**Kick-off: reception robot with chest touchscreen**

Our dealers sell to hotels, banks and showrooms. Their customers want a wheeled reception robot that greets visitors, leads them to a desk, shows advertising on an upright screen and gestures with a head, two arms and hands. We plan 100 a year.

**Use**
- Dry indoor floors. About 1.6 m tall with the head at rest. It passes an 800 mm doorway and turns on the spot in a 900 mm aisle.
- 0.7 m/s, ramps of 1:12 and bevelled sills of 8 mm. It must not drive off a step.
- Its stop button halts it within 300 mm from full speed on the level. Staff can push it away with the power off.
- It stays upright in a 10° tilt test. Mass 45 kg.
- Each hand reaches 700 mm from the shoulder and holds out a 0.3 kg cup.
- 24 V supply, nine hours a day at 40 W average.

**Given interfaces**
- The 27-inch touch display: 660 x 400 x 40 mm, 6 kg, picture 598 x 336 mm, VESA 100 with M4. It stands upright. All of the picture must lie 380 to 1,220 mm above the floor, for wheelchair users.
- Our charging dock: two contacts, 81 and 101 mm above the floor at the robot's back, 29.4 V and 4 A. It refills the robot overnight.

**Dealers' service**
Dealers have hand tools and one technician. The battery must come out with the robot standing, and the display without taking off head or arms.

**Money and shop**
Factory cost is to stay under 8,000 dollars. We are a small-series builder of service machines. Tooling for the whole robot may cost 20,000 dollars, and we have no room for laminating.

# The design

**1. Loads that set the sizes**

I estimate 52 kg, above the 45 kg asked, and size everything for 52.
- Ramp of 1:12: 52 x 9.81 x 0.083 = 42 N. Accelerating at 0.5 m/s² adds 26 N.
- Arm held level with a cup: links of 1.04, 0.57 and 0.39 kg and the 0.3 kg cup, at 0.20, 0.47, 0.67 and 0.675 m, give 9.2 N m at the shoulder.
- The same sum at the elbow gives 2.6 N m, and at the wrist 0.45 N m.

**2. Drive wheels that stay on the floor**

Two 140 mm hub motors on a 400 mm track stand in the middle, with two castors ahead and two behind, so the robot turns about its own centre. Two driven wheels and one castor would need no springs, but would leave a triangle to tip over.

With six wheels, a rigid axle hangs at the foot of a ramp. The castor wheels trail, 135 mm ahead of it and 163 mm behind, so the gap is 135/12 x 163/298 = 6.2 mm. So each motor sits in a carrier that slides on two 12 mm rods, 8 mm down and 10 mm up. Its two springs (2 mm wire, 26 mm mean diameter, six coils) press with about 62 N.

With 2.8 kg of wheel unit, each wheel carries about 89 N on the level and 70 N at the ramp's foot. At a friction of 0.5 the pair then pulls 70 N. Ramp and acceleration together ask (42 + 26) x 0.07/2 = 2.4 N m a wheel, and the motors are rated at 4.

Each motor has a spring-applied 2 N m brake: 2 x 2/0.07 = 57 N, which holds the ramp's 42 N and stops 52 kg from 0.7 m/s in 0.22 m. It closes within 0.05 s, because a delay of over 0.08/0.7 = 0.11 s would take the stop past 300 mm. A push button on the back opens both brakes.

**3. Heavy below, light above**

The chassis is an 8 mm steel plate, 88 mm above the floor. Four 20 x 20 x 3 steel angles, welded into a 90 x 120 mm column, carry the upper body. A 50 N push at the top of the screen bends each angle by 12.5 x 489/290 = 21 MPa, even if the thin ties between them give no help. The shoulder beam on top is 4 mm aluminium, because weight at 1.3 m costs stability. The battery lies low and to the rear, against the display's weight in front.

**4. A screen that everyone can reach**

The display leans back 17°. Its picture then runs from 641 to 1,213 mm above the floor. Bolted upright with the same lower edge, it would end at 1,239 mm, above the limit.

A 2 mm aluminium carrier holds the display by its VESA holes and hangs on the beam by six M5 bolts. The side cheeks stay on the beam, so the screen slides out forward between them.

**5. Shoulders within the cost aim**

Strain-wave actuators in twelve arm joints would use most of 8,000 dollars. Bus servos with steel gears cost far less, but have little to spare. A 300 kg cm servo, rated at a third of its stall torque, gives 9.8 N m against 9.2.

So the shoulder swing gets a spur pair of 32 and 48 teeth: 9.8 x 1.5 x 0.9 = 13.2 N m. The offset servo also leaves the axis free for a hollow shaft with the arm's leads. Two 6805 bearings, 44 mm apart, carry the arm. At the 23.8 N m peak the teeth see 793 N, or 793/(10 x 1.25 x 0.36) = 176 MPa at the root, against C45's yield of about 305 MPa; the pressure on the flanks is still to be worked out. The head's turn uses the same unit with a smaller servo.

The spread joint goes to 60° only: 9.2 x sin 60° = 8.0 N m, so its servo drives directly.

**6. Arm and hand**

Elbow and upper-arm twist have 100 kg cm servos (3.3 N m rated), forearm twist and wrist 30 kg cm (1 N m). Each twist joint has two 6804 bearings, which take the bending off its servo, and pins that stop it at 95° before the lead is pinched.

Motors in the knuckles would make thick fingers. Five micro servos in each hand pull wires instead, and torsion springs open the fingers. At 0.15 N m on a drum of 6 mm radius a wire pulls 25 N. That leaves (25 x 7.5 - 42)/78 = 1.9 N at each fingertip before friction, and four fingers press the cup to the palm.

**7. Shells without moulds**

One injection mould of the skirt's size would take the tooling budget, and we cannot laminate. Skirt, cheeks and head are therefore ABS sheet formed over male tools, which asks for draft and open shapes. The head's two halves share one tool. The yoke's front and back covers curve one way only, so they are cut flat and bent hot. Arms and hands have bosses, slots and undercuts, and are sintered in PA12 without tools.

**8. Power, leads and sight**

The battery is 24 V, 20 Ah, 504 Wh. Its 28 round 21700 cells lie two long, five wide and three high, which takes 142 x 108 x 65 mm of its 180 x 110 x 70 and leaves room for the protection board. Flat cells in the same case would give 15 Ah and 388 Wh, too little for the day. The lidar looks out through a slot in the skirt, which leaves it 221°; four sonars share the slot. Two floor scanners look ahead from under the screen. A stop takes 0.7 x 0.15 + 0.22 = 0.33 m, so full speed is allowed only with 450 mm of level floor seen ahead. Otherwise the robot creeps on its four drop sensors.

Power leads climb inside the column and branch at the beam. Two 4 mm leads pass each shoulder shaft, in a nylon liner of 11 mm bore.

**Making**
- Steel and aluminium sheet: laser cut, bent where needed; column and beam welded.
- Axle carriers, shoulder forks, pinion bridges: milled 6061.
- Shafts, housings, gears: turned; gears hobbed.
- Large shells: ABS, formed or bent hot. Small shells: sintered PA12, painted.
- Bought: servos, hub motors, castors, bearings, display, battery, computers, sensors.

**Assembly and service**
1. Castors, wheel units and battery tray go on the plate, then the column with its electrics.
2. The bonded skirt is lowered over the column; the base ring closes it from below.
3. Beam, bearing housings, the neck's gear unit and the cheeks follow, then the arms, built on the bench, with their gear units from behind, and the head.
4. The screen slides in from the front; covers, battery and hatch come last.

For a battery change, two hatch screws and two strap screws come out. The battery lifts 85 mm and leaves to the rear. A shoulder's servo comes out from behind with the arm in place.

**Check against the brief**
- Height: met, 1,602 mm at rest, about 1,615 with the head nodded fully up.
- Doorway and aisle: met with the arms down, 602 mm wide and about 740 mm swept; the aisle leaves 80 mm all round for the longer base and a contact strip.
- Mass 45 kg: missed, about 52 kg. The steel plate weighs, but low down, and a lighter one would let it tip sooner. The column's middle, at 737 mm, lies above the centre of mass, so thinner angles must be reckoned through. A question to the buyer: may it weigh 52 kg, plus what a longer base adds?
- 10° tilt: missed. The springs take 124 of the body's 455 N off the castors, which leaves 98 mm of lever fore and aft under 662 mm of height: castors lift at about 8°, and it tips at about 9°. With both arms forward and loaded I estimate 6°, so it drives with its arms down. Castors further out need a longer base, and it must get one: two loaded arms held level lift the centre of mass by about 40 mm and pull forward with 2 x 9.2 N m, so the castor wheels belong (702 x tan 10° x 455 + 18,400)/331 = 226 mm from the axle instead of 135, with the drop sensors moved out as far and the drive wheels' travel worked out anew. Sideways, over castors at 118 mm, the lever is 331 x 118/455 = 86 mm, so castors lift at about 7°; it must be shown that the drive wheels, at 200 mm, then hold the robot, or the castors must move out there too. The model below still has neither this longer base nor the contact strip that I ask for at the end; both must be in it before release.
- Speed: met, 573°/s on a 70 mm radius.
- Ramp: met by torque; travel suffices on the present base only. Grip, 70 N against up to 68 N, hangs on a guessed friction of 0.5, which must be measured before the springs are chosen. On the longer base the gap at the ramp's foot is 226/12 x 254/480 = 10 mm, so the wheels must drop further than 8 mm, with springs to match. Sill: travel suffices, 10 mm up for 8 mm; the castors' climb is to be tested.
- Steps: on the level to be tested; missed down a 1:12 ramp. There even creeping takes 0.15 x 0.15 + 0.039 = 0.062 m, but the front drop sensors lead the castors by 47 mm: they must lead by more, or the robot creep more slowly. Full speed, which takes 0.7 x 0.15 + 0.85 = 0.96 m, must be barred there.
- Stop: 220 mm plus 0.7 x 0.05 = 35 mm while the brakes close, 255 mm in all; to be tested. Each kilogram that the longer base adds takes 220/52 = 4.2 mm more, so the 45 mm left allow it 10 kg.
- Pushing by hand: met while the battery keeps some charge for the brakes; the last tenth, 50 Wh, feeds their 10 W for 5 h. With the battery flat or out they stay shut, so they need a hand release.
- Reach: met, 368 + 237 + 172 = 777 mm.
- Cup: met at every arm joint; the fingers' grip is to be tested.
- Nine hours at 40 W: met from new, 0.9 x 504/40 = 11.3 h. It is 0.8 x 11.3 = 9.1 h when the battery has aged by a fifth, too close for estimates, so measured capacity must set when it is replaced. With 388 Wh it would be 8.7 h from new. My budget is 38 W; to be tested.
- Picture height: met, by 7 mm at the top.
- Dock: met, contacts at 91 ± 10 mm, and 20 Ah/4 A = 5 h before the final taper.
- Battery service: met, lifted to 52 + 85 = 137 mm it clears the sill at 135 mm. Display service: met, two covers and six bolts free it.
- Cost and tooling: not costed; both must be priced before release. Bus servos, formed shells and sintered small parts serve them.

Other weak spots: there is no bumper, the arms sink on their gears when power is cut (they need brakes or damping if a loaded arm can hurt, which its speed and force must show), and I estimate that a push of about 40 N at the top of the screen tips the robot, which is to be tested. The longer base must bear at least the 50 N reckoned for the column, and a soft contact strip round the base, save at the dock's contacts, and along the screen's lower edge must stop the robot. Creeping at 0.15 m/s, the robot runs on by 0.15 x 0.05 + 0.01 = 0.018 m after a touch on the level. Down a 1:12 ramp only 57 - 42 = 15 N are left to stop it, which makes that 0.15 x 0.05 + 0.039 = 0.047 m, so the strip must give by at least 47 mm, or the robot must creep more slowly there; its section, and the way of its leads into the stop circuit, have to be worked out with the longer base. From full speed it still runs on by about 255 mm after a touch, so there lidar and scanners must see people first, which needs a trial with legs, bags and wheelchairs.

design.py (build123d, millimetres) builds the pieces and their assembly, and ends with product, the parts list, where each made piece names the folder of its shop programs. Part 1 of 5:

FILE: design.py
"""Reception robot with a 27-inch chest screen. It faces -x; its left arm is at -y."""

import math
from bisect import bisect
from collections import defaultdict
from functools import cache
from itertools import accumulate

from build123d import *


# ------------------------------------------------------------------ skirt and base
SHELL = 3
DRAFT, TRIM = 1.5, 0.1  # draft for the forming tools, and room for the bond at a trimmed rim
WAIST = 22  # x of the skirt's widest line
RING_LOW, RING_TOP, RING_ROUND, RING_WALL = 45, 118, 24, 3.1
RING_PLAN = (-219, 268, 285, WAIST, 2.8, 2.3)  # front, rear, half width, widest x, fullness of front and rear
FOOT_Z, SLOT_LOW, SLOT_TOP = 132, 291, 316
BELL = tuple((z, front, rear, half, WAIST, n, 2.3) for z, front, rear, half, n in [
    (115, -216, 264, 282, 2.8), (220, -209, 259, 278, 2.7), (291, -194, 254, 274, 2.6), (385, -165, 245, 267, 2.55), (505, -120, 223, 253, 2.6),
    (610, -85, 201, 239, 2.6), (710, -55, 178, 225, 2.6), (810, -30, 152, 210, 2.6), (960, 0, 114, 186, 2.5)])
TRUNK = tuple((z, front, rear, half, WAIST, 2.7, 2.5) for z, front, rear, half in [
    (440, -112, 150, 188), (700, -99, 142, 170), (900, -87, 122, 150), (1030, -77, 108, 126), (1195, -66, 91, 94)])
TRUNK_TOP = 1165
SKIRT_BOND = 0.15  # the skirt is formed in halves and bonded
SEAM_RIB, TRUNK_PLATE_Z, TRUNK_PLATE_T, TRUNK_PLAY = (12, 10), 1130, 5, 0.5  # a rib behind each seam, and the plate that steadies the skirt on the column
SHELF_AT, SHELF_SLOPE, SHELF_BLEND = (-118, 502), 59, 24  # the plane that cuts off the bell, and how soft that step is
CORE_FRONT, CORE_HALF, CORE_ROUND = -104, 158, 60  # the wall at the back of the lidar slot
BAND_LOW = 112
POST_D, POST_SPIGOT, POST_SPOTS = 20, 10, [(-105, 218), (150, 192)]
SONAR_D, SONAR_Y, SONAR_X = 16, 62, -14
DOCK_X, DOCK_Z, DOCK_PITCH, DOCK_SCREWS = 273, 91, 20, 28
CONTACT, DOCK_SENSOR = (70, 9, 1.5), (8, 14)
DROP_SENSOR, DROP_HOLE, DROP_SPOTS = (14, 20, 10), 8, [(-182, 50), (207, 132)]  # they look straight down, for creeping and backing; the rear pair lies outside the castors' track
HATCH_X, HATCH_PLAY, HATCH_SCREW, HATCH_POST = 195, 0.5, (145, 225), 18  # service hatch in the lower skirt behind this x, and its screws at y, z

# ------------------------------------------------------------------ chassis
PLATE_Z, PLATE_T = 88, 8
PLATE_TOP = PLATE_Z + PLATE_T
CASTOR_D, CASTOR_W, CASTOR_X, CASTOR_Y, CASTOR_TRAIL, CASTOR_HOLES = 66, 32, 135, 118, 14, 18
CASTOR_SPOTS = [(s * (CASTOR_X + CASTOR_TRAIL), y) for s in (-1, 1) for y in (-CASTOR_Y, CASTOR_Y)]  # all four stand swung inward, where the base is shortest
WHEEL_D, WHEEL_W, TRACK, AXLE_D, AXLE_FLAT = 140, 45, 400, 15, 6  # 5.5-inch hub motors
CARRIER_Y, CARRIER_T, CARRIER_HALF, LUG_HALF, LUG_LOW, EAR_H = 156, 30, 54, 16, 16, 57
DROOP, BUMP = 8, 10  # enough for the foot of a 1:12 ramp and a bevelled 10 mm sill, on a worn tyre too; at 3.4 degrees of lean the springs end their push and the wheels hang on the body
EAR_LOW = PLATE_TOP + DROOP - WHEEL_D / 2  # above the axle
ROD_X, ROD_D, BUSH_D, BUSH_SEAT, SPRING_CAP_T = 38, 12, 21, 21.03, 3  # LM12LUU linear ball bushings, bonded in, since a press would close them
SPRING_WIRE, SPRING_D, SPRING_FITTED, SPRING_FREE, SPRING_COILS = 2, 28, 34, 54, 6  # two press each wheel down with 62 N, and with 37 N at full droop
AXLE_SCREWS, MOTOR_LEAD_Y, MOTOR_LEAD_D = 7, 112, 20
BATTERY, BATTERY_X, BATTERY_LOW = (180, 110, 70), 93, 52  # it lies where it brings the centre of mass over the middle of the castors
TRAY_T, TRAY_SCREWS, STRAP_W, STRAP_X = 1.5, (65, 69), 30, 133
BATTERY_LIFT, BATTERY_WAY = 85, (62, 210)  # it is lifted over the sill of the hatch and drawn out under the panel; half width and height of that way
PAD, PAD_T, PAD_FITTED = (18, 50), 3, 2
SPACER_D, SPACER_SPOTS = 20, [(-45, 90), (80, 90)]
BOARD_T = 1.6
HAND_NOTCH = [(-20, 44, 12), (-178, 44, 10)]  # the lidar and the sonars are changed through it
MAIN_BOARD, MAIN_HOLES, MAIN_AT = (130, 130), (60, 60), (17, 277)
MAIN_PLUGS = {"battery": (55, 0), "thermistor": (58, 33), "dock sensor": (58, 46), "converter": (23, 54), "switch": (5, 55), "stop": (-8, 56), "push": (-19, 57), "charge": (-31, -17), "dock": (-30.5, -28),
              "left wheel": (27, -55), "right wheel": (8, -55), "left brake": (-8, -56), "right brake": (-18, -56), "logic": (-31, -55), "computer": (-45, -56),
              "left side sonar": (-57, -39), "left front sonar": (-57, -13), "right front sonar": (-57, 13), "right side sonar": (-57, 39),
              "left rear drop": (-45, -21), "left front drop": (-45, -9), "right front drop": (-45, 9), "right rear drop": (-45, 21),
              "left scanner": (-45, -34), "right scanner": (-45, 34)}
DRIVER, DRIVER_HOLES, DRIVER_AT = (86, 55, 24), 39, (165, 122)

# ------------------------------------------------------------------ column and shoulder beam
DECK_Z, DECK_T, DECK_PLAN = 243, 5, (-60, 95, 105)  # front, rear, half width
DECK_TOP = DECK_Z + DECK_T
LIDAR_X, LIDAR_HOLES, LIDAR_PLATE_T, LIDAR_SCREWS = -145, 20, 3, (-46, 20)
ANGLE, ANGLE_T = 20, 3
COLUMN_X, COLUMN_HALF = 25, (45, 60)
CAP_T, CAP_SCREWS = 6, [(38, 30), (62, 30)]
TIE_T, TIE_Z = 3, (570, 900)
PANEL_T, PANEL_HALF, PANEL_Z = 2, 190, (140, 295)
SERVO_CONVERTER, CONVERTER, CONVERTER_HOLES, COMPUTER, COMPUTER_HOLES = (74, 120, 32), (74, 74, 32), 43, (110, 72, 34), 61
UNITS = {"Servo converter": (138, 217), "Logic converter": (-120, 178), "Navigation computer": (-120, 257)}  # y, z on the panel
BEAM_T, BEAM_X, BEAM_HALF, BEAM_LOW, BEAM_TOP, BEAM_DEEP = 4, 22, 200, 1232, 1360, 88  # aluminium, which keeps the weight low in the robot
UPPER_BOARD, UPPER_HOLES, UPPER_AT, STANDOFF = (76, 104), (33, 47), (80, 1296), 8
UPPER_PLUGS = {"servo rail": (0, -45), "left arm": (-29, -33), "right arm": (29, -33), "left spread": (-29, -21), "right spread": (29, -21), "left swing": (-29, -9), "right swing": (29, -9),
               "turn": (-29, 3), "nod": (29, 3), "lights": (20, 46), "host": (-20, 46)}
RIB_Y, BEAM_KEY_WAY = 37, 9
CARRIER_BOLTS = [(129, 1252), (129, 1330), (129, 1342)]  # y, z; a driver passes the gear wheels
YOKE_POSTS = [(42, 1247), (80, 1247)]  # x, z
COVER_Y, COVER_W, COVER_SCREWS, COVER_PLAY = 100, 28, (22, 46), 0.3

# ------------------------------------------------------------------ yoke and screen
TILT, HOUSING_FOOT, HOUSING_T = 17, (-309, 591), 86
YOKE_HALF, CHAMFER, FOOT_ROUND, CHEEK_ROUND = 222, 14, 16, 4.5
FACE_TOP, BACK_TOP = (706, 200), (487, 95)  # up the housing to the corner, and its radius
SHOULDERS = [(15, 1404, 200), (171, 1388, 112), (250, 1322, 62), (143, 1175, 300)]  # corners x, z, radius
PICTURE, PICTURE_UP = (336, 598), 351
DISPLAY, DISPLAY_UP, TAPE_T, VESA = (400, 660, 40), 348, 1, 100
DISPLAY_BACK = SHELL + TAPE_T + DISPLAY[2]
FRAME_T, FRAME_HALF, FRAME_UP = 2, 115, (60, 690)  # screen carrier
LIP_UP, LIP_Y, HOST_SEAM = (85, 280, 320, 420), 129, 300
HOST, HOST_HOLES, HOST_UP = (146, 102), (68, 46), 200
LUG, LUG_Y, LUG_UP = (16, 29, 26), 198, (85, 250)  # the host cover is screwed to lugs in the cheeks: width, reach and depth
LEDGE_X = (60, 136)  # lugs under the top of each shoulder, one for the yoke's front and one for the back cover
SCANNER, SCANNER_AT, SCANNER_TILT = (18, 20, 8), (53, 170), 15  # two floor scanners in the foot of the housing: depth behind its face and y, and how much further they lean forward
SCANNER_WINDOW, SCANNER_AHEAD, SCANNER_SEAT = 12, 2, (22, 24, 4.5)
COLLAR_HALF, COLLAR_T, COLLAR_FRONT, COLLAR_REAR = 92, 10, (-82, 1289), (225, 1296)
COLLAR_ROUND, COLLAR_WALL, COLLAR_RIB_Y = 3, 2.5, 32  # it is hollow and ribbed
STOP_Y, PUSH_Y, SWITCH_Y, JACK_Y, PANEL_UP, PUSH_D = 55, 20, -20, -60, 40, 16  # controls on the back cover

# ------------------------------------------------------------------ servos and turn units
# length, width, height, axis from the near end, tapped holes (along, across) in both faces
LARGE = (72, 34, 48, 17, [(20, 11), (39, 11)])
STRONG = (56, 34, 34, 14, [(18, 6.5), (33, 6.5)])
MEDIUM = (50, 34, 34, 12, [(18, 6.5), (33, 6.5)])
SMALL = (40, 20, 38, 10, [(18, 6.5)])
MICRO = (23, 12, 25, 6, [])
SIDE_HOLES = [(24, -15), (38, 15)]  # along, and from mid-height, in the flanks of a large servo
HORN_D, HORN_H, HORN_CIRCLE = 20, 4, 14  # round 25-tooth horn, four M3 on a 14 circle
BIG_HORN_D, BIG_CIRCLE, HORN_SPIGOT = 24, 17, (8, 3)  # steel horn, eight M3 on a 17 circle
BIG_BEARING, SMALL_BEARING, PINION_BEARING = (25, 37, 7), (20, 32, 7), (10, 26, 8)  # 6805, 6804 and 6000
BEARING_PRESS = 0.02  # N7 seats in aluminium
PINION_SEAT = (26.03, 8.5)  # F7, and deeper than its bearing, which slides in and is bonded, so that no thrust reaches the servo
HOUSING_D, HOUSING_L, HOUSING_CIRCLE, HOUSING_TAP, PILOT_D, PILOT_L = 60, 49, 52, 12, 41, 2
FLANGE_L, BARREL_D, BARREL_CIRCLE, BARREL_TAP = 14, 54, 46, 14
SHAFT_BORE, STUB_D, STUB_TOP, STUB_CIRCLE, STUB_TAP, TAIL_CIRCLE, SHAFT_TAIL = 12.2, 32, 27, 21, 12, 18.5, 63
WAVE_WASHER, SET_Z, SET_ANGLE, DIMPLE = (28.5, 25.2, 1), 58.5, 35, (4.2, 2.2)
DOWEL, DOWEL_HOLE, DOWEL_SLIP, LINER = (3, 12), 8, 3.02, (12, 11)
DOWEL_SLOT = 4  # in the gear plate, one dowel of each pair has a slot of this length, which points at the other
MODULE, WHEEL_TEETH, PINION_TEETH, GEAR_W, BACKLASH = 1.25, 48, 32, 10, 0.08
CENTRES = MODULE * (WHEEL_TEETH + PINION_TEETH) / 2
GEAR_Z, GEAR_PLATE_T, WHEEL_HUB, PINION_HUB, PINION_WEB, PINION_RECESS = 62, 6, 33, 31, 7, 23.5
GEAR_PLATE_BACK, PINION_L = HOUSING_L + GEAR_PLATE_T, GEAR_Z + GEAR_W - HOUSING_L - HORN_H
BRIDGE_X, BRIDGE_FOOT, BRIDGE_W, BRIDGE_T, PINION_PIN = 85, 16, 30, 8, (10, 18)
LEAD_SLOT = 6  # in the gear plate, which so comes off past the limb's leads
BRIDGE_BACK = GEAR_Z + GEAR_W + 1 + BRIDGE_T
FORK_T, LINK_T, HUB_REACH, HUB_SCREWS = 3, 2, 36, 22
HUB_WEB, HUB_W, HUB_FILLET = 8.5, 24, 6.5  # the milled fork of the shoulder
LINK_GAP = MEDIUM[1]
TWIST_D, TWIST_L, TWIST_SEAT, SPIGOT_L = 45, 24, 5, 39  # the first bearing lies TWIST_SEAT below the web, the second at the housing's end
TWIST_HOLES = SMALL[4][0]
STOP_PIN, STOP_PIN_SEAT = (3, 10), 2.97  # three pins between the two bearings are the stop of each twist joint
STOP_PIN_R, STOP_PIN_LAP, STOP_PIN_ANGLE = 12.5, 2, 110  # where their tips overlap, by how much, and where the two fixed ones stand

# ------------------------------------------------------------------ arms; z runs up each link
SHOULDER_X, SHOULDER_Z, ARM_Y, ARM_HANG = 63, 1293, BEAM_HALF + STUB_TOP + HUB_REACH, 2
ARM_WALL, PRINT_PLAY = 2.2, 0.3
BALL = (50, 38)
UPPER_END, UPPER_WEB, UPPER_PINS = -268, -255, [(0, -80), (0, -200)]
UPPER_ARM = [(z, -deep, deep, half, 0, n, n) for z, deep, half, n in [(UPPER_END, 53, 35, 2.3), (-200, 54, 37, 2.3), (-120, 54, 38, 2.3), (-50, 52, 38, 2.1), (0, *BALL, 2)]]
ELBOW_X, ELBOW_Z, ELBOW_BENT, ELBOW_ROUND = -15, -368, 33, 65
CUFF_Z, CUFF_H, CUFF_SLOPE, CUFF_T, CUFF_SCREWS = -309, 44, 20, 1.75, (6, -309)
FORE_END, FORE_WEB, FORE_PINS = -212, -175, [(-10, -62), (-3, -125)]
FOREARM = [(FORE_END, -36, 36, 26.5, 0, 2.4, 2.4), (-150, -40, 41, 28, -2, 2.4, 2.4), (-80, -45, 47, 30, -8, 2.3, 2.2), (0, -48, ELBOW_X + ELBOW_ROUND, 30, ELBOW_X, 2, 2)]
PIN_D = 8
WRIST_Z, WRIST_ROUND = -237, 23

# ------------------------------------------------------------------ left hand: x across, +y to the palm, z up from the wrist axis
PALM_Y, PALM_H, HAND_WALL = 10, 11, 2
HAND = [(z, x0, x1, high, widest, 3.8, 3.2) for z, x0, x1, high, widest in [
    (-90, -47, 61, 26, 6), (-60, -46, 62, 32, 8), (-40, -44, 57, 34, 6), (-15, -40, 44, 34, 2), (0, -38, 38, 33.5, 0), (26, -35, 35, 33.5, 0)]]
HAND_EDGE = [(-60, 40), (80, 40), (80, -28), (39, -68, 60), (4, -87, 60), (-60, -79)]
# root x, z; angle from straight down toward the little finger; x of its servo
FINGERS = {"thumb": (-42, -22, -59, -28), "index": (-31, -83, -9, -14), "middle": (-3, -85, 18, 0), "ring": (25, -76, 31, 14), "little": (48, -59, 42, 28)}
FINGER_Y, FINGER_W, FINGER_T, FINGER_CURL, FINGER_RANGE = 1, 19, 17, 5, 80
FINGER_LINK, FINGER_TIP, THUMB_LINK, THUMB_TIP = 25, 28, 35, 37
KNUCKLE_OUT, TAIL_ROOT, TAIL_L, TAIL_W, TAIL_TOP, TAIL_SCREW = 12, 3, 11, 12, 2, 7
TONGUE_W, WIRE_Y, WIRE_WHEEL, TIP_BORE = 9.4, 5.5, 6, 1.6
GUIDE, GUIDE_SEAT, GUIDE_FLARE = (3.2, 1, 8), 3.4, (4, 40)  # ceramic wire guide: outside, bore, length; radius and angle of its mouths
PULLEY, PULLEY_R, PULLEY_Z, PULLEY_TILT = (3, 12, 4), 5.5, 9.5, 14  # V623 pulley, which turns the thumb's wire and leans into the plane of both its runs
THUMB_TAIL, THUMB_SEAT, CRIMP_Z = (11.5, 13), -1, -15  # how far the thumb's tail reaches under the pulley, and the seat of its screw
KNUCKLE_PIN, PIN_TIGHT, PIN_FREE = (2, 18), 1.95, 2.3  # the pin's knurl, which bites into one cheek, is left off
KNUCKLE_SHARE, WIRE_ARM = (1, 0.9, 0.6), 7.5  # about how a free finger closes, and the wire's mean lever
COIL_WIRE, COIL_D, COIL_TURNS, COIL_PITCH, COIL_LEG, COIL_PRELOAD = 0.7, 8, 5, 0.75, 12, 50  # 15 to 42 N mm
MICRO_Z, PALM_SCREWS, HAND_HUB = -44, [(7, -65), (36, -24)], (34, 20, 8)
WRIST_LUG, KEY_HOLE = 3, 4  # the lugs that are screwed to the wrist servo, and the way of the key to them

# ------------------------------------------------------------------ neck and head; the head's origin is on the nod axis
NECK_X, NECK_D, SLEEVE_LOW, SLEEVE_TOP = 75, 122, 1366, 1454
HEAD_STOP_Y, HEAD_STOP_RIB, HEAD_STOP_ANGLE = 50, (16, 6), 72.5  # a screw's head on the beam meets two ribs in the neck: its place, their size, and their angle from it
NOD_Z, HEAD_DIP = 1423, 3
NOD_LIMITS = {0: (-15, 15), 15: (-12, 12), 30: (-10, 8), 45: (-8, 5), 60: (-8, 3)}  # up and down, by how far the head is turned
HEAD_MID, HEAD_HALF, HEAD_FRONT, HEAD_REAR, HEAD_CORNER, HEAD_VEE = 72, 113, -179, 194, 32, 14
HEAD_DRAFT = 1  # the head is too large for the printer and is formed, with a seam at half height
HEAD_WALL, HEAD_ENDS, HEAD_FLAT = 2.9, 0.8, 2.8  # as 4 mm sheet draws out: the flanks, what the ends have more, the flat
NECK_HOLE, NECK_HOLE_X = NECK_D + 9, -1
VISOR_H, VISOR_T, VISOR_GAP, VISOR_TAPE = 76, 3, 0.7, (200, 28)
# crown and chin: height from the middle, and how far front, flanks and rear draw in
HEAD_CAP = [(38, 0, 0, 11), (45, 5, 2, 18), (51.5, 14, 6, 27), (57, 28, 13, 38), (60.5, 46, 23, 51), (63, 68, 36, 66)]
POD = [(-87, 121, 6), (-119, 171, 6), (20, 185, 350), (152, 146, 70), (174, 107, 5)]
POD_HALF, POD_BEVEL, POD_WALL, LENS_Y, LENS_Z, LENS_D = 81, (9, 4), 2.5, 29, 156, 19
POD_SEAM = (0.8, 0.4)  # the line along its middle: width and depth
POD_BOND, POD_RISE = 0.2, 0.15  # epoxy between pod and crown, and the angle by which it thickens toward the tail, where the formed crown strays most
EYE_Y, EYE_D, PUPIL_D = 49, 55, 46
EAR_X, EAR_D, EAR_T, GRILLE_D, GRILLE_T, GRILLE_PITCH, GRILLE_SLOT = 78, 78, 5, 71, 1, 3, 1  # the grille's slots are as fine as the laser cuts them
LIGHT_D, LIGHT_BORE, LIGHT_CIRCLE, LIGHT_HOLES, LIGHT_GAP, LIGHT_COUNT = 66, 43, 50, 29.5, 5, 6
LIGHT_PLUGS, LIGHT_POST_D, NOTCH_R, NOTCH_DEEP, EYE_NOTCH = [(0, -28), (0, 28)], 6, 33.5, 33, 79
SPEAKER_D, HUB, HUB_X = 40, (36, 28, 10), 94
BRACKET_TOP, BRACKET_HOLES, HEAD_DECK_T, HEAD_POSTS, DRIVER_WAY = 45, (18, 8), 5, (58, 62), 8
CAMERA_X, CAMERA_HOLES, MICROPHONE_X, RADAR_AT = -81, 45, -96, (-88, 26)

CLEAR = {2.2: 2.5, 2.9: 3.2, 3: 3.4, 4: 4.5, 5: 5.5, 6: 6.6}  # holes for screws
PILOT = {2.2: 1.7, 2.9: 2.3}
CLINCH = {3: (4.2, 6.3, 1.5), 4: (5.4, 7.9, 2), 5: (6.4, 8.7, 2)}  # shank, body, height
STANDOFF_D, RUBBER_WASHER = 4.2, (9, 4.3, 1)

# ------------------------------------------------------------------ shape helpers
LOW, HIGH = (Align.CENTER, Align.CENTER, Align.MIN), (Align.CENTER, Align.CENTER, Align.MAX)
SIDES = (-1, 1)


def sin(a):
    return math.sin(math.radians(a))


def cos(a):
    return math.cos(math.radians(a))


def tan(a):
    return math.tan(math.radians(a))


def ring(circle, count, first=45):
    return [(circle / 2 * cos(first + k * 360 / count), circle / 2 * sin(first + k * 360 / count)) for k in range(count)]


def both(x, y):
    return [(i * x, j * y) for i in SIDES for j in SIDES]


def twin(*spots):
    """Each spot, and its mirror image across y = 0."""
    return [(x, s * y) for x, y in spots for s in SIDES]


def rounded(corners, inset=0.0, closed=True):
    """Lines and arcs through corners (x, y, radius), moved to the right of their way by inset."""
    spots = [Vector(c[0], c[1]) for c in corners]
    count, edges, stations = len(spots), [], []
    for k, spot in enumerate(spots):
        come, go = (spot - spots[k - 1]).normalized(), (spots[(k + 1) % count] - spot).normalized()
        if not closed:
            come, go = (go if k == 0 else come), (come if k == count - 1 else go)
        turn = math.atan2(come.cross(go).Z, come.dot(go))
        right = (Vector(come.Y, -come.X) + Vector(go.Y, -go.X)).normalized()
        spot += right * (inset / math.cos(turn / 2))
        r = max(corners[k][2] + inset * math.copysign(1, turn), 0.5) if len(corners[k]) > 2 and corners[k][2] and abs(turn) > 1e-9 else 0
        reach, sag = r * math.tan(abs(turn) / 2), r / math.cos(turn / 2) - r
        stations.append((spot - come * reach, spot - right * math.copysign(sag, turn), spot + go * reach))
    for k, (start, middle, end) in enumerate(stations):
        if (end - start).length > 1e-6:
            edges.append(Edge.make_three_point_arc(start, middle, end))
        if (closed or k < count - 1) and (stations[(k + 1) % count][0] - end).length > 1e-6:
            edges.append(Edge.make_line(end, stations[(k + 1) % count][0]))
    return edges


def outline(corners, inset=0.0):
    """A face with rounded corners. Listed clockwise, inset makes it smaller."""
    face = Face(Wire(rounded(corners, inset)))
    return face if face.normal_at().Z > 0 else -face


def strip(corners, thickness, inset=0.0):
    """The section of a bent sheet that lies to the right of a line of corners."""
    a, b = rounded(corners, inset, False), rounded(corners, inset + thickness, False)
    face = Face(Wire([*a, Edge.make_line(a[-1] @ 1, b[-1] @ 1), *b, Edge.make_line(b[0] @ 0, a[0] @ 0)]))
    return face if face.normal_at().Z > 0 else -face


def half_section(z, x0, x1, half, widest, n0, n1, side, lean, y):
    """Half an outline at height z, from x0 to x1, reaching half to one side at x = widest.
    n0, n1: how full its two quarters are (2: an ellipse); lean: its draft from the parting."""
    fine = []
    for k in range(401):
        c, s = cos(k * 0.45), sin(k * 0.45) if 0 < k < 400 else 0
        end, n = (x0, n0) if c > 0 else (x1, n1)
        rise = half * s ** (2 / n)
        fine.append(Vector(widest + (end - widest + math.copysign(lean * rise, c)) * abs(c) ** (2 / n), y + side * rise, z))
    run = [0, *accumulate((b - a).length for a, b in zip(fine, fine[1:]))]
    marks = [(bisect(run, s := run[-1] * k / 14) - 1, s) for k in range(1, 14)]
    spots = [fine[0], *(fine[i] + (fine[i + 1] - fine[i]) * ((s - run[i]) / (run[i + 1] - run[i])) for i, s in marks), fine[-1]]
    ways = [Vector(lean, way * side, 0).normalized() * (run[-1] / 14) for way in (1, -1)]
    return Edge.make_spline(spots, ways, parameters=list(range(15)), scale=False)


def even(rows, count):
    """Rows at even steps, on curves that pass through the given ones and never overshoot them."""
    steps = [math.hypot(b[0] - a[0], max(abs(v - u) for u, v in zip(a[1:4], b[1:4]))) for a, b in zip(rows, rows[1:])]
    rates = [[(v - u) / h for u, v in zip(a, b)] for a, b, h in zip(rows, rows[1:], steps)]
    slopes = [rates[0], *([2 * p * q / (p + q) if p * q > 0 else 0 for p, q in zip(a, b)] for a, b in zip(rates, rates[1:])), rates[-1]]
    out = []
    for i in range(count):
        s, k = i * sum(steps) / (count - 1), 0
        while k < len(steps) - 1 and s > steps[k]:
            s, k = s - steps[k], k + 1
        t, h = s / steps[k], steps[k]
        out.append(tuple((1 + 2 * t) * (1 - t) ** 2 * a + t * (1 - t) ** 2 * h * p + t * t * (3 - 2 * t) * b + t * t * (t - 1) * h * q for a, b, p, q in zip(rows[k], rows[k + 1], slopes[k], slopes[k + 1])))
    return out


def thinner(rows, wall):
    """The rows of the room that a wall leaves inside a body."""
    out = []
    for k, row in enumerate(rows):
        a, b = rows[max(k - 1, 0)], rows[min(k + 1, len(rows) - 1)]
        grow = [wall * math.hypot(1, (b[i] - a[i]) / (b[0] - a[0])) for i in (1, 2, 3)]
        out.append((row[0], row[1] + grow[0], row[2] - grow[1], row[3] - grow[2], *row[4:]))
    return out


@cache
def close_rows(rows):
    return even(rows, 200)


def row_at(rows, z):
    fine = close_rows(rows)
    k = min(max(bisect(fine, (z,)), 1), len(fine) - 1)
    return tuple(u + (v - u) * (z - fine[k - 1][0]) / (fine[k][0] - fine[k - 1][0]) for u, v in zip(fine[k - 1], fine[k]))


def section(row, side=0, lean=0.0, past=0.0):
    """A closed outline from a row (z, x0, x1, half width, widest x, n0, n1); with side, one half of it, which reaches past y = 0."""
    if not side:
        return Wire([half_section(*row, s, lean, 0) for s in SIDES])
    curve = half_section(*row[:3], row[3] + past, *row[4:], side, lean, -side * past)
    return Wire([curve, Edge.make_line(curve @ 1, curve @ 0)])


def body(rows, wall=0.0, side=0, dome=0, draft=0.0, floor=None, count=12):
    """A smooth solid through rows that rise along z; with wall, the room inside it.
    dome closes the top over that height; floor is the thickness of the bottom wall, which is open if left out."""
    rows = thinner(rows, wall)
    if wall:
        rows[0] = (rows[0][0] + (floor or -1), *rows[0][1:])
        rows[-1] = (rows[-1][0] + (not dome), *rows[-1][1:])
    if dome:
        z, x0, x1, half, widest, n0, n1 = rows[-1]
        rows += [(z + (dome - wall) * sin(a), widest + (x0 - widest) * cos(a), widest + (x1 - widest) * cos(a), half * cos(a), widest, n0, n1) for a in (*range(8, 81, 8), 85)]
    return Solid.make_loft([section(row, side, tan(draft), 1 if wall else 0) for row in even(rows, count)])


def on_screen(up, deep=0.0):
    """A point (x, z) of the screen housing: up along its face from the lower edge, and deep behind that face."""
    return (HOUSING_FOOT[0] + up * sin(TILT) + deep * cos(TILT), HOUSING_FOOT[1] + up * cos(TILT) - deep * sin(TILT))


def across(face, y0, y1):
    """A side view (x, z), drawn out from y0 to y1."""
    return Solid.extrude(Plane.XZ.offset(-y0) * face, (0, y1 - y0, 0))


def at(spot, way=(0, 0, 1), x=None):
    """A place whose z points along way."""
    return Location(Plane(origin=spot, z_dir=way, x_dir=x or ((0, 1, 0) if abs(way[0]) > 0.5 else (1, 0, 0))))


def holes(place, spots, d, depth, tip=False):
    """Holes from the plane of place, down its z; tip leaves a drill's point."""
    with Locations(place), Locations(*spots):
        Cylinder(d / 2, depth, align=HIGH, mode=Mode.SUBTRACT)
    if tip:
        with Locations(place * Pos(0, 0, -depth)), Locations(*spots):
            Cone(0, d / 2, d / 2 / tan(59), align=HIGH, mode=Mode.SUBTRACT)


def block(x0, x1, y0, y1, z0, z1):
    return Solid.make_box(abs(x1 - x0), abs(y1 - y0), abs(z1 - z0), Plane((min(x0, x1), min(y0, y1), min(z0, z1))))


def peg(spot, way, d, length):
    return Solid.make_cylinder(d / 2, length, Plane(origin=spot, z_dir=way))


def lathe(*corners, mode=Mode.ADD):
    """Revolves a half section (radius, z) about z."""
    revolve(Plane.XZ * Face(Wire.make_polygon(corners)), Axis.Z, mode=mode)


def sym(*corners):
    """A whole outline from its half at y > 0."""
    return [*corners, *((c[0], -c[1], *c[2:]) for c in reversed(corners))]


def along_x(face, x0, x1):
    """An end view (y, z), drawn out from x0 to x1."""
    return Solid.extrude(Plane.YZ.offset(x0) * face, (x1 - x0, 0, 0))


def channel(gap, t, high):
    """The section of a U with its web on z = 0 and an inner bend radius of one thickness."""
    half = gap / 2 + t
    return strip([(half, high), (half, 0, 2 * t), (-half, 0, 2 * t), (-half, high)], t)


def teeth(count):
    """The outline of an involute spur gear, 20 degrees, with a tooth on +x."""
    pitch = MODULE * count / 2
    base, root, tip = pitch * cos(20), pitch - 1.25 * MODULE, pitch + MODULE
    roll = lambda r: math.degrees(math.tan(a := math.acos(min(base / r, 1))) - a)
    half = lambda r: 90 / count - math.degrees(BACKLASH / 2 / pitch) + roll(pitch) - roll(r)
    polar = lambda r, a: Vector(r * cos(a), r * sin(a))
    edges = []
    for k in range(count):
        a, pace = k * 360 / count, 360 / count
        up, down = ([polar(r, a + s * half(r)) for r in (root, pitch, tip)[::-s]] for s in SIDES)
        edges += [Edge.make_three_point_arc(*up), Edge.make_three_point_arc(up[-1], polar(tip, a), down[0]), Edge.make_three_point_arc(*down),
                  Edge.make_three_point_arc(down[-1], polar(root, a + pace / 2), polar(root, a + pace - half(root)))]
    return Face(Wire(edges))


# ------------------------------------------------------------------ base and skirt
@cache
def ring_body(wall=0.0, top=RING_TOP):
    front, rear, half, *rest = RING_PLAN
    lean, r = 2, RING_ROUND - wall
    middle = RING_LOW + RING_ROUND
    levels = [(middle - r * cos(a), (RING_TOP - middle) * tan(lean) + RING_ROUND - r * sin(a)) for a in range(8, 89, 16)]
    levels += [(z, (RING_TOP - z) * tan(lean) + wall) for z in (middle + (top - middle) * k / 7 for k in range(1, 8))]
    levels[0] = (RING_LOW + wall, levels[0][1])
    return Solid.make_loft([section((z, front + inset, rear - inset, half - inset, *rest)) for z, inset in levels])


@cache
def ring_windows():
    """What the floor of the base ring leaves open for wheels and their carriers, castors and battery."""
    with BuildSketch() as windows:
        with Locations(*CASTOR_SPOTS):
            Circle(50)
        with Locations(*twin((0, TRACK / 2))):
            RectangleRounded(WHEEL_D + 6, WHEEL_W + 10, 8)
        with Locations(*twin((0, CARRIER_Y + 8))):
            RectangleRounded(2 * LUG_HALF + 10, CARRIER_T + 26, 8)
        with Locations((BATTERY_X, 0)):
            RectangleRounded(BATTERY[0] + 16, 2 * TRAY_SCREWS[1] + 24, 12)
    return windows.sketch


DOCK_SPOTS = [(y, DOCK_Z + z) for y, z in both(DOCK_SCREWS, DOCK_PITCH / 2)]


def make_base_ring():
    with BuildPart() as part:
        add(ring_body())
        add(ring_body(RING_WALL, RING_TOP + 2), mode=Mode.SUBTRACT)
        extrude(Pos(0, 0, RING_LOW - 1) * ring_windows(), 12, mode=Mode.SUBTRACT)
        holes(Pos(0, 0, RING_LOW + 5), twin(*POST_SPOTS), CLEAR[4], 10)
        holes(Pos(0, 0, RING_LOW + 5), twin(*DROP_SPOTS), DROP_HOLE, 10)
        holes(Location(Plane.YZ.offset(DOCK_X)), DOCK_SPOTS, 8, 15)
        holes(Location(Plane.YZ.offset(DOCK_X)), [(0, DOCK_Z)], DOCK_SENSOR[0] + 1, 15)
    return part.part


def make_base_band():
    """One half of the violet band; the other is the same piece turned over."""
    corners = [(-208, 0.2), (-208, 92, 300), (-173, 204, 125), (-83, 267, 150), (52, 280, 240), (182, 219, 200), (256, 80, 270), (256, 0.2)]
    with BuildPart() as part:
        extrude(strip(corners, SHELL), (FOOT_Z - BAND_LOW) / 2, both=True)
    return part.part


def plan(z, inset=0.0):
    _, front, rear, half, *rest = row_at(BELL, z)
    face = Face(section((0, front + inset, rear - inset, half - inset, *rest), 0, tan(DRAFT)))
    return face if face.normal_at().Z > 0 else -face


def make_skirt_foot():
    with BuildPart() as part:
        with BuildSketch():
            add(plan(FOOT_Z + SHELL))
            add(outline(sym((-182, 120, 60), (-88, 198, 20), (-60, 258, 15), (70, 258, 15), (132, 200, 20), (145, 165, 12), (196, 162, 10), (228, 80, 30))), mode=Mode.SUBTRACT)
        extrude(amount=SHELL)
        holes(Pos(0, 0, SHELL), twin(*POST_SPOTS), POST_SPIGOT + 0.2, SHELL)
    return part.part


@cache
def bell(wall=0.0):
    return body(BELL[:5], wall, draft=DRAFT, count=10)


def make_lower_skirt():
    with BuildPart() as part:
        add(bell())
        add(bell(SHELL), mode=Mode.SUBTRACT)
        add(block(-300, HATCH_X - HATCH_PLAY, -300, 300, FOOT_Z + SHELL + TRIM, SLOT_TOP - TRIM), mode=Mode.INTERSECT)
        add(block(-300, WAIST, -300, 300, SLOT_LOW - SHELL, SLOT_TOP), mode=Mode.SUBTRACT)
    return part.part


@cache
def hatch_screw(side):
    """On the skin of the hatch, with z out."""
    y, z = HATCH_SCREW
    point, normal = max(bell().find_intersection_points(Axis((WAIST, side * y, z), (1, 0, 0))), key=lambda hit: hit[0].X)
    return at(point, normal * math.copysign(1, normal.X), Vector(-normal.Y, normal.X))


def make_hatch():
    """Opens on the battery, the chassis board with its fuses, the converters, the navigation computer and the wheel drivers."""
    with BuildPart() as part:
        add(bell())
        add(bell(SHELL), mode=Mode.SUBTRACT)
        add(block(HATCH_X, 300, -300, 300, FOOT_Z + SHELL + HATCH_PLAY, SLOT_TOP - HATCH_PLAY), mode=Mode.INTERSECT)
        for s in SIDES:
            holes(hatch_screw(s) * Pos(0, 0, 1), [(0, 0)], CLEAR[5], SHELL + 2)
    return part.part


@cache
def make_hatch_post_right():
    y, half = HATCH_SCREW[0], HATCH_POST / 2
    with BuildPart() as part:
        add(bell(SHELL) & block(HATCH_X - 10, 300, y - half, y + half, FOOT_Z + SHELL, SLOT_TOP))
        add(Pos(-HATCH_POST, 0, 0) * bell(SHELL), mode=Mode.SUBTRACT)
        holes(hatch_screw(1), [(0, 0)], 5, SHELL + 10)
    return part.part


def make_hatch_post_left():
    return mirrored(make_hatch_post_right())


SONAR_Z, LIDAR_HOLE = (SLOT_LOW + SLOT_TOP) / 2, 46
SONARS = [*(at((CORE_FRONT, s * SONAR_Y, SONAR_Z), (-1, 0, 0)) for s in SIDES), *(at((SONAR_X, s * CORE_HALF, SONAR_Z), (0, s, 0)) for s in SIDES)]


def make_slot_floor():
    with BuildPart() as part:
        with BuildSketch():
            add(plan(SLOT_LOW - SHELL / 2))
            add(outline(sym((CORE_FRONT + 5, CORE_HALF - 5, CORE_ROUND), (WAIST, CORE_HALF - 5), (WAIST, 300), (300, 300))), mode=Mode.SUBTRACT)
            with Locations((LIDAR_X, 0)):
                Circle(LIDAR_HOLE / 2, mode=Mode.SUBTRACT)
        extrude(amount=SHELL)
    return part.part


def make_slot_wall():
    """Closes the back of the lidar slot, and carries the sonars."""
    wing, end = WAIST - SHELL, row_at(BELL, SLOT_TOP)[3] - 1
    with BuildPart() as part:
        extrude(Pos(0, 0, SLOT_LOW) * strip(sym((wing, -end), (wing, -CORE_HALF, 8), (CORE_FRONT, -CORE_HALF, CORE_ROUND)), SHELL), SLOT_TOP - SLOT_LOW)
        for place in SONARS:
            holes(place, [(0, 0)], SONAR_D + 0.3, SHELL)
    return part.part


def make_slot_ceiling():
    with BuildPart() as part:
        with BuildSketch():
            add(plan(SLOT_TOP + SHELL / 2))
            add(outline(sym((CORE_FRONT + 14, CORE_HALF - 14, 50), (45, CORE_HALF - 14, 20), (45, 245, 15), (170, 190, 150), (232, 60, 150))), mode=Mode.SUBTRACT)
        extrude(amount=SHELL)
    return part.part


def on_skin(rows, angle, z):
    """The point of a body at height z, so many degrees round from its front."""
    _, x0, x1, half, widest, n0, n1 = row_at(rows, z)
    end, n, c, s = *((x0, n0) if angle < 90 else (x1, n1)), cos(angle), sin(angle)
    r = (abs(c) ** n + abs(s) ** n) ** (-1 / n)
    return Vector(widest + (end - widest + math.copysign(tan(DRAFT) * half * abs(s) * r, c)) * abs(c) * r, half * s * r, z)


@cache
def shelf_height(rows, angle):
    low, high = SHELF_AT[1] - 50, BELL[-1][0]
    while high - low > 1e-4:
        z = (low + high) / 2
        low, high = (z, high) if z < SHELF_AT[1] + (on_skin(rows, angle, z).X - SHELF_AT[0]) * tan(SHELF_SLOPE) else (low, z)
    return low


def on_bodice(angle, k):
    """The skirt above the slot: up the bell (k to 0), in a soft step over the shelf (to 8), and up the trunk (to 16)."""
    edge, root = shelf_height(BELL, angle), shelf_height(TRUNK, angle)
    spread = lambda n, length: 3 * SHELF_BLEND * n / 8 + (length - 4 * SHELF_BLEND) * (n / 8) ** 2 + SHELF_BLEND
    if k < 0:
        return on_skin(BELL, angle, edge - spread(-k, edge - SLOT_TOP + 36))
    if k > 8:
        return on_skin(TRUNK, angle, root + spread(k - 8, TRUNK[-1][0] - root))
    low, high, t = on_skin(BELL, angle, edge - SHELF_BLEND), on_skin(TRUNK, angle, root + SHELF_BLEND), k / 8
    return low * (1 - t) ** 3 + on_skin(BELL, angle, edge) * 3 * t * (1 - t) ** 2 + on_skin(TRUNK, angle, root) * 3 * t * t * (1 - t) + high * t ** 3


def bodice_body(wall, past):
    """The right half of it as a solid, which reaches past y = 0; with wall, the room inside."""
    sections = []
    for k in (-8, -7.85, -7.7, *(n / 2 for n in range(-15, 32)), 15.7, 15.85, 16):
        spots = []
        for angle in range(0, 181, 9):
            round_ = on_bodice(min(angle + 1, 180), k) - on_bodice(max(angle - 1, 0), k)
            out = (on_bodice(angle, k + 0.05) - on_bodice(angle, k - 0.05)).cross(round_).normalized()
            if k in (-8, 16):  # both ends stay level
                out = Vector(out.X, out.Y) / (1 - out.Z ** 2)
            spots.append(on_bodice(angle, k) - out * wall)
        ends = [Vector(p.X - s * past * tan(DRAFT), -past, p.Z) for p, s in ((spots[0], 1), (spots[-1], -1))]
        curve = Edge.make_spline([ends[0], *spots[1:-1], ends[1]], parameters=[-past / 30, *range(1, 20), 20 + past / 30])
        sections.append(Wire([curve, Edge.make_line(ends[1], ends[0])]))
    return Solid.make_loft(sections)


@cache
def bodice_room():
    return bodice_body(SHELL, 2)

def seam_rib(way):
    """Backs the front (way = 1) or the rear seam of the upper skirt; both halves are laid against it and bonded to it."""
    (deep, thick), low = SEAM_RIB, SLOT_TOP + SHELL
    room = (bodice_room() & Plane.XZ.offset(-thick / 2) * outline([(-300, low), (-300, TRUNK_PLATE_Z), (300, TRUNK_PLATE_Z), (300, low)])).face()
    with BuildPart() as part:
        extrude(Pos(way * SKIRT_BOND / 2, 0, 0) * room - Pos(way * deep, 0, 0) * room, thick, dir=(0, -1, 0))
        add(block(WAIST, -way * 300, -thick, thick, low, TRUNK_PLATE_Z), mode=Mode.INTERSECT)
    return part.part


def make_front_rib():
    return seam_rib(1)


def make_rear_rib():
    return seam_rib(-1)


def make_trunk_plate():
    """Lies on both ribs and slides down over the column, which then takes a push on the skirt."""
    level = TRUNK_PLATE_Z + TRUNK_PLATE_T + 2
    half = (bodice_room() & Pos(0, 0, level) * outline([(-300, 0), (-300, 300), (300, 300), (300, 0)])).face()
    with BuildPart() as part:
        with BuildSketch():
            add(Pos(0, 0, -level) * half)
            mirror(about=Plane.XZ)
            with Locations((COLUMN_X, 0)):
                Rectangle(*(2 * (v + TRUNK_PLAY) for v in COLUMN_HALF), mode=Mode.SUBTRACT)
        extrude(amount=TRUNK_PLATE_T, dir=(0, 0, 1))
    return part.part


@cache
def make_upper_skirt_right():
    with BuildPart() as part:
        add(bodice_body(0, 1))
        add(block(-300, 300, SKIRT_BOND / 2, 300, SLOT_TOP + SHELL + TRIM, TRUNK_TOP), mode=Mode.INTERSECT)
        add(bodice_room(), mode=Mode.SUBTRACT)
    return part.part


def mirrored(piece):
    with BuildPart() as part:
        add(mirror(piece, Plane.XZ, mode=Mode.PRIVATE))
    return part.part


def make_upper_skirt_left():
    return mirrored(make_upper_skirt_right())


def post(length, bore, depth, d=POST_D):
    with BuildPart() as part:
        Cylinder(d / 2, length, align=LOW)
        chamfer(part.edges().filter_by(GeomType.CIRCLE), 0.5)
        holes(at((0, 0, 0), (0, 0, -1)), [(0, 0)], bore, depth, tip=depth < length)
    return part.part


def make_skirt_post():
    """Its spigot finds its place in the skirt's foot."""
    r, spigot, length = POST_D / 2, POST_SPIGOT / 2, FOOT_Z - PLATE_TOP
    with BuildPart() as part:
        lathe((0, 0), (r - 0.5, 0), (r, 0.5), (r, length - 0.5), (r - 0.5, length), (spigot, length), (spigot, length + SHELL - 0.5), (spigot - 0.5, length + SHELL), (0, length + SHELL))
        holes(at((0, 0, 0), (0, 0, -1)), [(0, 0)], 5, 11, tip=True)
    return part.part


def make_ring_spacer():
    return post(PLATE_Z - RING_LOW - RING_WALL, CLEAR[4], PLATE_Z)


def make_dock_block():
    with BuildPart() as part:
        with BuildSketch(Plane.YZ.offset(DOCK_X)), Locations((0, DOCK_Z)):
            RectangleRounded(CONTACT[0] + 8, DOCK_PITCH + CONTACT[1] + 7, 4)
        extrude(amount=-12)
        add(ring_body(), mode=Mode.SUBTRACT)
        holes(Location(Plane.YZ.offset(DOCK_X)), DOCK_SPOTS, 4, 12)
        holes(Location(Plane.YZ.offset(DOCK_X)), [(0, DOCK_Z)], DOCK_SENSOR[0] + PRINT_PLAY, 12)
    return part.part


def make_dock_contact():
    with BuildPart() as part:
        with BuildSketch():
            SlotOverall(*CONTACT[:2])
        extrude(amount=CONTACT[2])
        holes(Pos(0, 0, CONTACT[2]), [(s * DOCK_SCREWS, 0) for s in SIDES], CLEAR[3], CONTACT[2])
    return part.part


# ------------------------------------------------------------------ chassis
CASTOR_SCREWS = [(x + i, y + j) for x, y in CASTOR_SPOTS for i, j in both(CASTOR_HOLES, CASTOR_HOLES)]
TRAY_SPOTS = [(BATTERY_X + x, y) for x, y in both(*TRAY_SCREWS)]
STRAP_SPOTS = twin((STRAP_X, TRAY_SCREWS[1]))
DRIVER_SPOTS = twin(*((DRIVER_AT[0], DRIVER_AT[1] + s * DRIVER_HOLES) for s in SIDES))
ROD_SPOTS = both(ROD_X, CARRIER_Y)


def make_chassis_plate():
    gap, notch, lug = WHEEL_D / 2 + 6, CARRIER_Y + CARRIER_T / 2 + 2, CARRIER_Y - CARRIER_T / 2 - 4
    with BuildPart() as part:
        with BuildSketch():
            add(outline(sym(*HAND_NOTCH, (-178, 148, 15), (-118, 236, 15), (-gap, 236, 8), (-gap, notch, 5), (-LUG_HALF - 8, notch, 3), (-LUG_HALF - 8, lug, 3), (LUG_HALF + 8, lug, 3),
                            (LUG_HALF + 8, notch, 3), (gap, notch, 5), (gap, 210, 8), (164, 210, 12), (197, 160, 20))))
            with Locations(*twin((108, 174))):
                Circle(20, mode=Mode.SUBTRACT)
            with Locations((BATTERY_X, 0)):
                RectangleRounded(BATTERY[0] + 4, BATTERY[1] + 4, 3, mode=Mode.SUBTRACT)
        extrude(amount=PLATE_T)
        top = Pos(0, 0, PLATE_T)
        holes(top, CASTOR_SCREWS, 5, PLATE_T)
        holes(top, TRAY_SPOTS + STRAP_SPOTS + DRIVER_SPOTS, 4, PLATE_T)
        holes(top, twin(*SPACER_SPOTS) + ROD_SPOTS, CLEAR[6], PLATE_T)
        holes(top, twin(*POST_SPOTS), CLEAR[4], PLATE_T)
        holes(top, twin((0, MOTOR_LEAD_Y)), MOTOR_LEAD_D, PLATE_T)
    return part.part


def carrier_profile():
    top = EAR_LOW + EAR_H
    return outline([(-CARRIER_HALF, EAR_LOW, 2), (-CARRIER_HALF, top, 2), (CARRIER_HALF, top, 2), (CARRIER_HALF, EAR_LOW, 2),
                    (LUG_HALF, EAR_LOW, 7), (LUG_HALF, -LUG_LOW, 6), (-LUG_HALF, -LUG_LOW, 6), (-LUG_HALF, EAR_LOW, 7)])


def make_axle_carrier():
    """Holds a hub motor by the flat of its axle, which looks down, and slides on two rods."""
    with BuildPart() as part:
        extrude(Plane.XZ * carrier_profile(), CARRIER_T / 2, both=True)
        holes(at((0, CARRIER_T / 2, 0), (0, 1, 0)), [(0, 0)], AXLE_D, CARRIER_T)
        holes(Pos(0, 0, EAR_LOW + EAR_H), [(s * ROD_X, 0) for s in SIDES], BUSH_SEAT, EAR_H + 1)
        holes(Pos(0, 0, 0), twin((0, AXLE_SCREWS)), 6, LUG_LOW)
    return part.part


def tapped_rod(d, length):
    with BuildPart() as part:
        Cylinder(d / 2, length, align=LOW)
        chamfer(part.edges().filter_by(GeomType.CIRCLE), 0.5)
        holes(Pos(0, 0, length), [(0, 0)], 6, 17)
        holes(at((0, 0, 0), (0, 0, -1)), [(0, 0)], 6, 17)
    return part.part


def make_guide_rod():
    return tapped_rod(ROD_D, DROOP + EAR_H + BUMP)


SPRING_CAP_L = SPRING_FITTED - BUMP + SPRING_CAP_T


def make_spring_cap():
    """Holds the spring down and guides it; its end is the bump stop."""
    bore, r, flange, seat = CLEAR[6] / 2, SPRING_D / 2 - SPRING_WIRE - 0.5, SPRING_D / 2, SPRING_CAP_L - SPRING_CAP_T
    with BuildPart() as part:
        lathe((bore, 0), (r - 0.5, 0), (r, 0.5), (r, seat), (flange, seat), (flange, SPRING_CAP_L - 0.5), (flange - 0.5, SPRING_CAP_L), (bore, SPRING_CAP_L))
    return part.part


def tube(outer, inner, length):
    with BuildPart() as part:
        Cylinder(outer / 2, length, align=LOW)
        Cylinder(inner / 2, length, align=LOW, mode=Mode.SUBTRACT)
    return part.part


def make_wheel_spring():
    """Its coils are shown as a tube"""
    return tube(SPRING_D, SPRING_D - 2 * SPRING_WIRE, SPRING_FITTED)


def hat(high, half):
    """A sheet bent like a top hat on z = 0, round the battery, with its brims at z = high."""
    side, brim = BATTERY[1] / 2 + PAD_FITTED + TRAY_T, TRAY_SCREWS[1] + 8
    return along_x(strip([(brim, high - TRAY_T), (side, high - TRAY_T, TRAY_T), (side, 0, 2 * TRAY_T), (-side, 0, 2 * TRAY_T), (-side, high - TRAY_T, TRAY_T), (-brim, high - TRAY_T)], TRAY_T), -half, half)


TRAY_H, STRAP_H = PLATE_Z - BATTERY_LOW + PAD_FITTED + TRAY_T, BATTERY_LOW + BATTERY[2] + PAD_FITTED + TRAY_T - PLATE_TOP


def make_battery_tray():
    """Hangs under the chassis plate; the battery is lifted out of it."""
    with BuildPart() as part:
        add(hat(TRAY_H, BATTERY[0] / 2 - 6))
        add(across(channel(BATTERY[0] + 2 * PAD_FITTED, TRAY_T, 24), -30, 30))
        holes(Pos(0, 0, TRAY_H), both(*TRAY_SCREWS), CLEAR[4], TRAY_T)
    return part.part


def make_battery_strap():
    with BuildPart() as part:
        add(hat(STRAP_H, STRAP_W / 2))
        holes(Pos(0, 0, STRAP_H), twin((0, TRAY_SCREWS[1])), CLEAR[4], TRAY_T)
    return part.part


def make_battery_pad():
    with BuildPart() as part:
        with BuildSketch():
            RectangleRounded(*PAD, 3)
        extrude(amount=PAD_T)
    return part.part


def make_deck_spacer():
    return tapped_rod(SPACER_D, DECK_Z - PLATE_TOP)


def circuit_board(size, spots):
    with BuildPart() as part:
        with BuildSketch():
            RectangleRounded(*size, 3)
        extrude(amount=BOARD_T)
        holes(Pos(0, 0, BOARD_T), both(*spots), 3.2, BOARD_T)
    return part.part


def make_chassis_board():
    return circuit_board(MAIN_BOARD, MAIN_HOLES)


def make_upper_board():
    return circuit_board(UPPER_BOARD, UPPER_HOLES)


# ------------------------------------------------------------------ column and shoulder beam
LIDAR_SPOTS = [(LIDAR_X + x, y) for x, y in both(LIDAR_HOLES, LIDAR_HOLES)]
UPRIGHT_L = BEAM_LOW - CAP_T - DECK_TOP
PANEL = Location(Plane.YZ.offset(DECK_PLAN[1] + PANEL_T))  # its rear face, toward the hatch; x runs across it and y up
UNIT_SPOTS = [(y + s * (COMPUTER_HOLES if "computer" in name else CONVERTER_HOLES), z) for name, (y, z) in UNITS.items() for s in SIDES]
MAIN_SPOTS = [(MAIN_AT[0] + y, MAIN_AT[1] + z) for y, z in both(*MAIN_HOLES)]
MAIN = PANEL * Pos(*MAIN_AT, STANDOFF - PANEL_T) * Rot(0, 0, -90)


def make_deck():
    front, rear, half = DECK_PLAN
    with BuildPart() as part:
        with BuildSketch():
            add(outline(sym((front, half, 14), (rear, half, 14))))
            with Locations((COLUMN_X, 0)):
                RectangleRounded(52, 70, 20, mode=Mode.SUBTRACT)
        extrude(amount=DECK_T)
        holes(Pos(0, 0, DECK_T), twin(*SPACER_SPOTS), CLEAR[6], DECK_T)
        holes(Pos(0, 0, DECK_T), twin(LIDAR_SCREWS), 4, DECK_T)
    return part.part


def make_lidar_plate():
    """Hangs under the deck, and comes off downward with the lidar."""
    half = LIDAR_HOLES + 10
    with BuildPart() as part:
        extrude(outline(sym((LIDAR_X - half, half, 8), (LIDAR_SCREWS[0] + 20, half, 8))), LIDAR_PLATE_T)
        holes(Pos(0, 0, LIDAR_PLATE_T), LIDAR_SPOTS, CLEAR[3], LIDAR_PLATE_T)
        holes(Pos(0, 0, LIDAR_PLATE_T), twin(LIDAR_SCREWS), CLEAR[4], LIDAR_PLATE_T)
    return part.part


def make_upright():
    with BuildPart() as part:
        with BuildSketch():
            Polygon((0, 0), (ANGLE, 0), (ANGLE, ANGLE_T), (ANGLE_T, ANGLE_T), (ANGLE_T, ANGLE), (0, ANGLE), align=None)
        extrude(amount=UPRIGHT_L)
    return part.part


def make_column_tie():
    with BuildPart() as part:
        with BuildSketch():
            RectangleRounded(*(2 * (v - ANGLE_T) for v in COLUMN_HALF), 4)
            RectangleRounded(56, 84, 15, mode=Mode.SUBTRACT)
        extrude(amount=TIE_T)
    return part.part


def make_electrics_panel():
    """Carries the chassis board, the converters and the navigation computer, and spreads their heat."""
    (low, high), (way, clear), (y, z) = PANEL_Z, BATTERY_WAY, MAIN_AT
    left, right, top = y - MAIN_HOLES[1] - 8, y + MAIN_HOLES[1] + 8, z + MAIN_HOLES[0] + 8
    with BuildPart() as part:
        with BuildSketch():
            add(outline([(-PANEL_HALF, low, 6), (-PANEL_HALF, high, 6), (left, high, 6), (left, top, 6), (right, top, 6), (right, high, 6), (PANEL_HALF, high, 6), (PANEL_HALF, low, 6),
                         (way, low, 6), (way, clear, 3), (-way, clear, 3), (-way, low, 6)]))
            with Locations((y, z + 17)):
                RectangleRounded(100, 70, 12, mode=Mode.SUBTRACT)
        extrude(amount=-PANEL_T)
        holes(Pos(0, 0, 0), UNIT_SPOTS, CLINCH[4][0], PANEL_T)
        holes(Pos(0, 0, 0), MAIN_SPOTS, STANDOFF_D, PANEL_T)
    return part.part


HARNESS_AT, HOST_HARNESS_AT, HARNESS_HOLE = (NECK_X - 4, 0), (-70, 1270), 38


def make_column_cap():
    with BuildPart() as part:
        with BuildSketch(), Locations((COLUMN_X, 0)):
            RectangleRounded(*(2 * v for v in COLUMN_HALF), 2)
            with Locations((-21, 0)):
                RectangleRounded(34, 84, 12, mode=Mode.SUBTRACT)
        extrude(amount=CAP_T)
        holes(Pos(0, 0, CAP_T), twin(*CAP_SCREWS), 6, CAP_T)
        holes(Pos(0, 0, CAP_T), [HARNESS_AT], HARNESS_HOLE + 4, CAP_T)
    return part.part


def unit_holes(place):
    """The holes for a turn unit in a wall of the beam; place lies on its outer face."""
    holes(place, [(0, 0)], PILOT_D + 0.4, BEAM_T)
    holes(place, ring(HOUSING_CIRCLE, 4), CLEAR[4], BEAM_T)


UPPER_SPOTS = [(UPPER_AT[0] + y, UPPER_AT[1] + z) for y, z in both(*UPPER_HOLES)]
BOLT_SPOTS = [(s * y, z) for y, z in CARRIER_BOLTS for s in SIDES]


def make_shoulder_beam():
    rear = BEAM_X + BEAM_DEEP
    with BuildPart() as part:
        add(across(strip([(rear, BEAM_LOW), (BEAM_X, BEAM_LOW, 2 * BEAM_T), (BEAM_X, BEAM_TOP, 2 * BEAM_T), (rear, BEAM_TOP)], BEAM_T), -BEAM_HALF, BEAM_HALF))
        unit_holes(Pos(NECK_X, 0, BEAM_TOP))
        holes(Pos(0, 0, BEAM_TOP), twin(*CAP_SCREWS), BEAM_KEY_WAY, BEAM_T)
        holes(Pos(0, 0, BEAM_TOP), [(NECK_X, HEAD_STOP_Y)], 4, BEAM_T)
        floor, front = Pos(0, 0, BEAM_LOW + BEAM_T), Location(Plane.YZ.offset(BEAM_X + BEAM_T))
        holes(floor, twin(*CAP_SCREWS), CLEAR[6], BEAM_T)
        holes(floor, [HARNESS_AT], HARNESS_HOLE, BEAM_T)
        holes(front, UPPER_SPOTS, STANDOFF_D, BEAM_T)
        holes(front, BOLT_SPOTS, CLEAR[5], BEAM_T)
        holes(front, [HOST_HARNESS_AT], HARNESS_HOLE, BEAM_T)
        with BuildSketch(Plane(front)):
            for y, wide in ((-168, 44), (0, 56), (168, 44)):
                with Locations((y, (BEAM_LOW + BEAM_TOP) / 2)):
                    RectangleRounded(wide, 92, 12)
        extrude(amount=-BEAM_T, mode=Mode.SUBTRACT)
    return part.part


def make_beam_rib():
    """Takes the screen's leverage from the beam's web down to the column."""
    x0, x1, z0, z1, relief = BEAM_X + BEAM_T, COLUMN_X + COLUMN_HALF[0], BEAM_LOW + BEAM_T, BEAM_TOP - BEAM_T, 6
    with BuildPart() as part:
        extrude(outline([(x0, z0 + relief), (x0, z1 - relief), (x0 + relief, z1), (x0 + 14, z1), (x1, z0 + 8, 10), (x1, z0), (x0 + relief, z0)]), BEAM_T)
    return part.part


def make_beam_end():
    """Its origin is on the shoulder axis; y points up."""
    x0, x1, y0, y1 = BEAM_X - SHOULDER_X, BEAM_X + BEAM_DEEP - SHOULDER_X, BEAM_LOW - SHOULDER_Z, BEAM_TOP - SHOULDER_Z
    with BuildPart() as part:
        extrude(outline([(x0, y0, 2 * BEAM_T), (x0, y1, 2 * BEAM_T), (x1, y1, 2), (x1, y0, 2)]), BEAM_T)
        unit_holes(Pos(0, 0, BEAM_T))
        holes(Pos(0, 0, BEAM_T), [(x - SHOULDER_X, z - SHOULDER_Z) for x, z in YOKE_POSTS], CLEAR[4], BEAM_T)
    return part.part
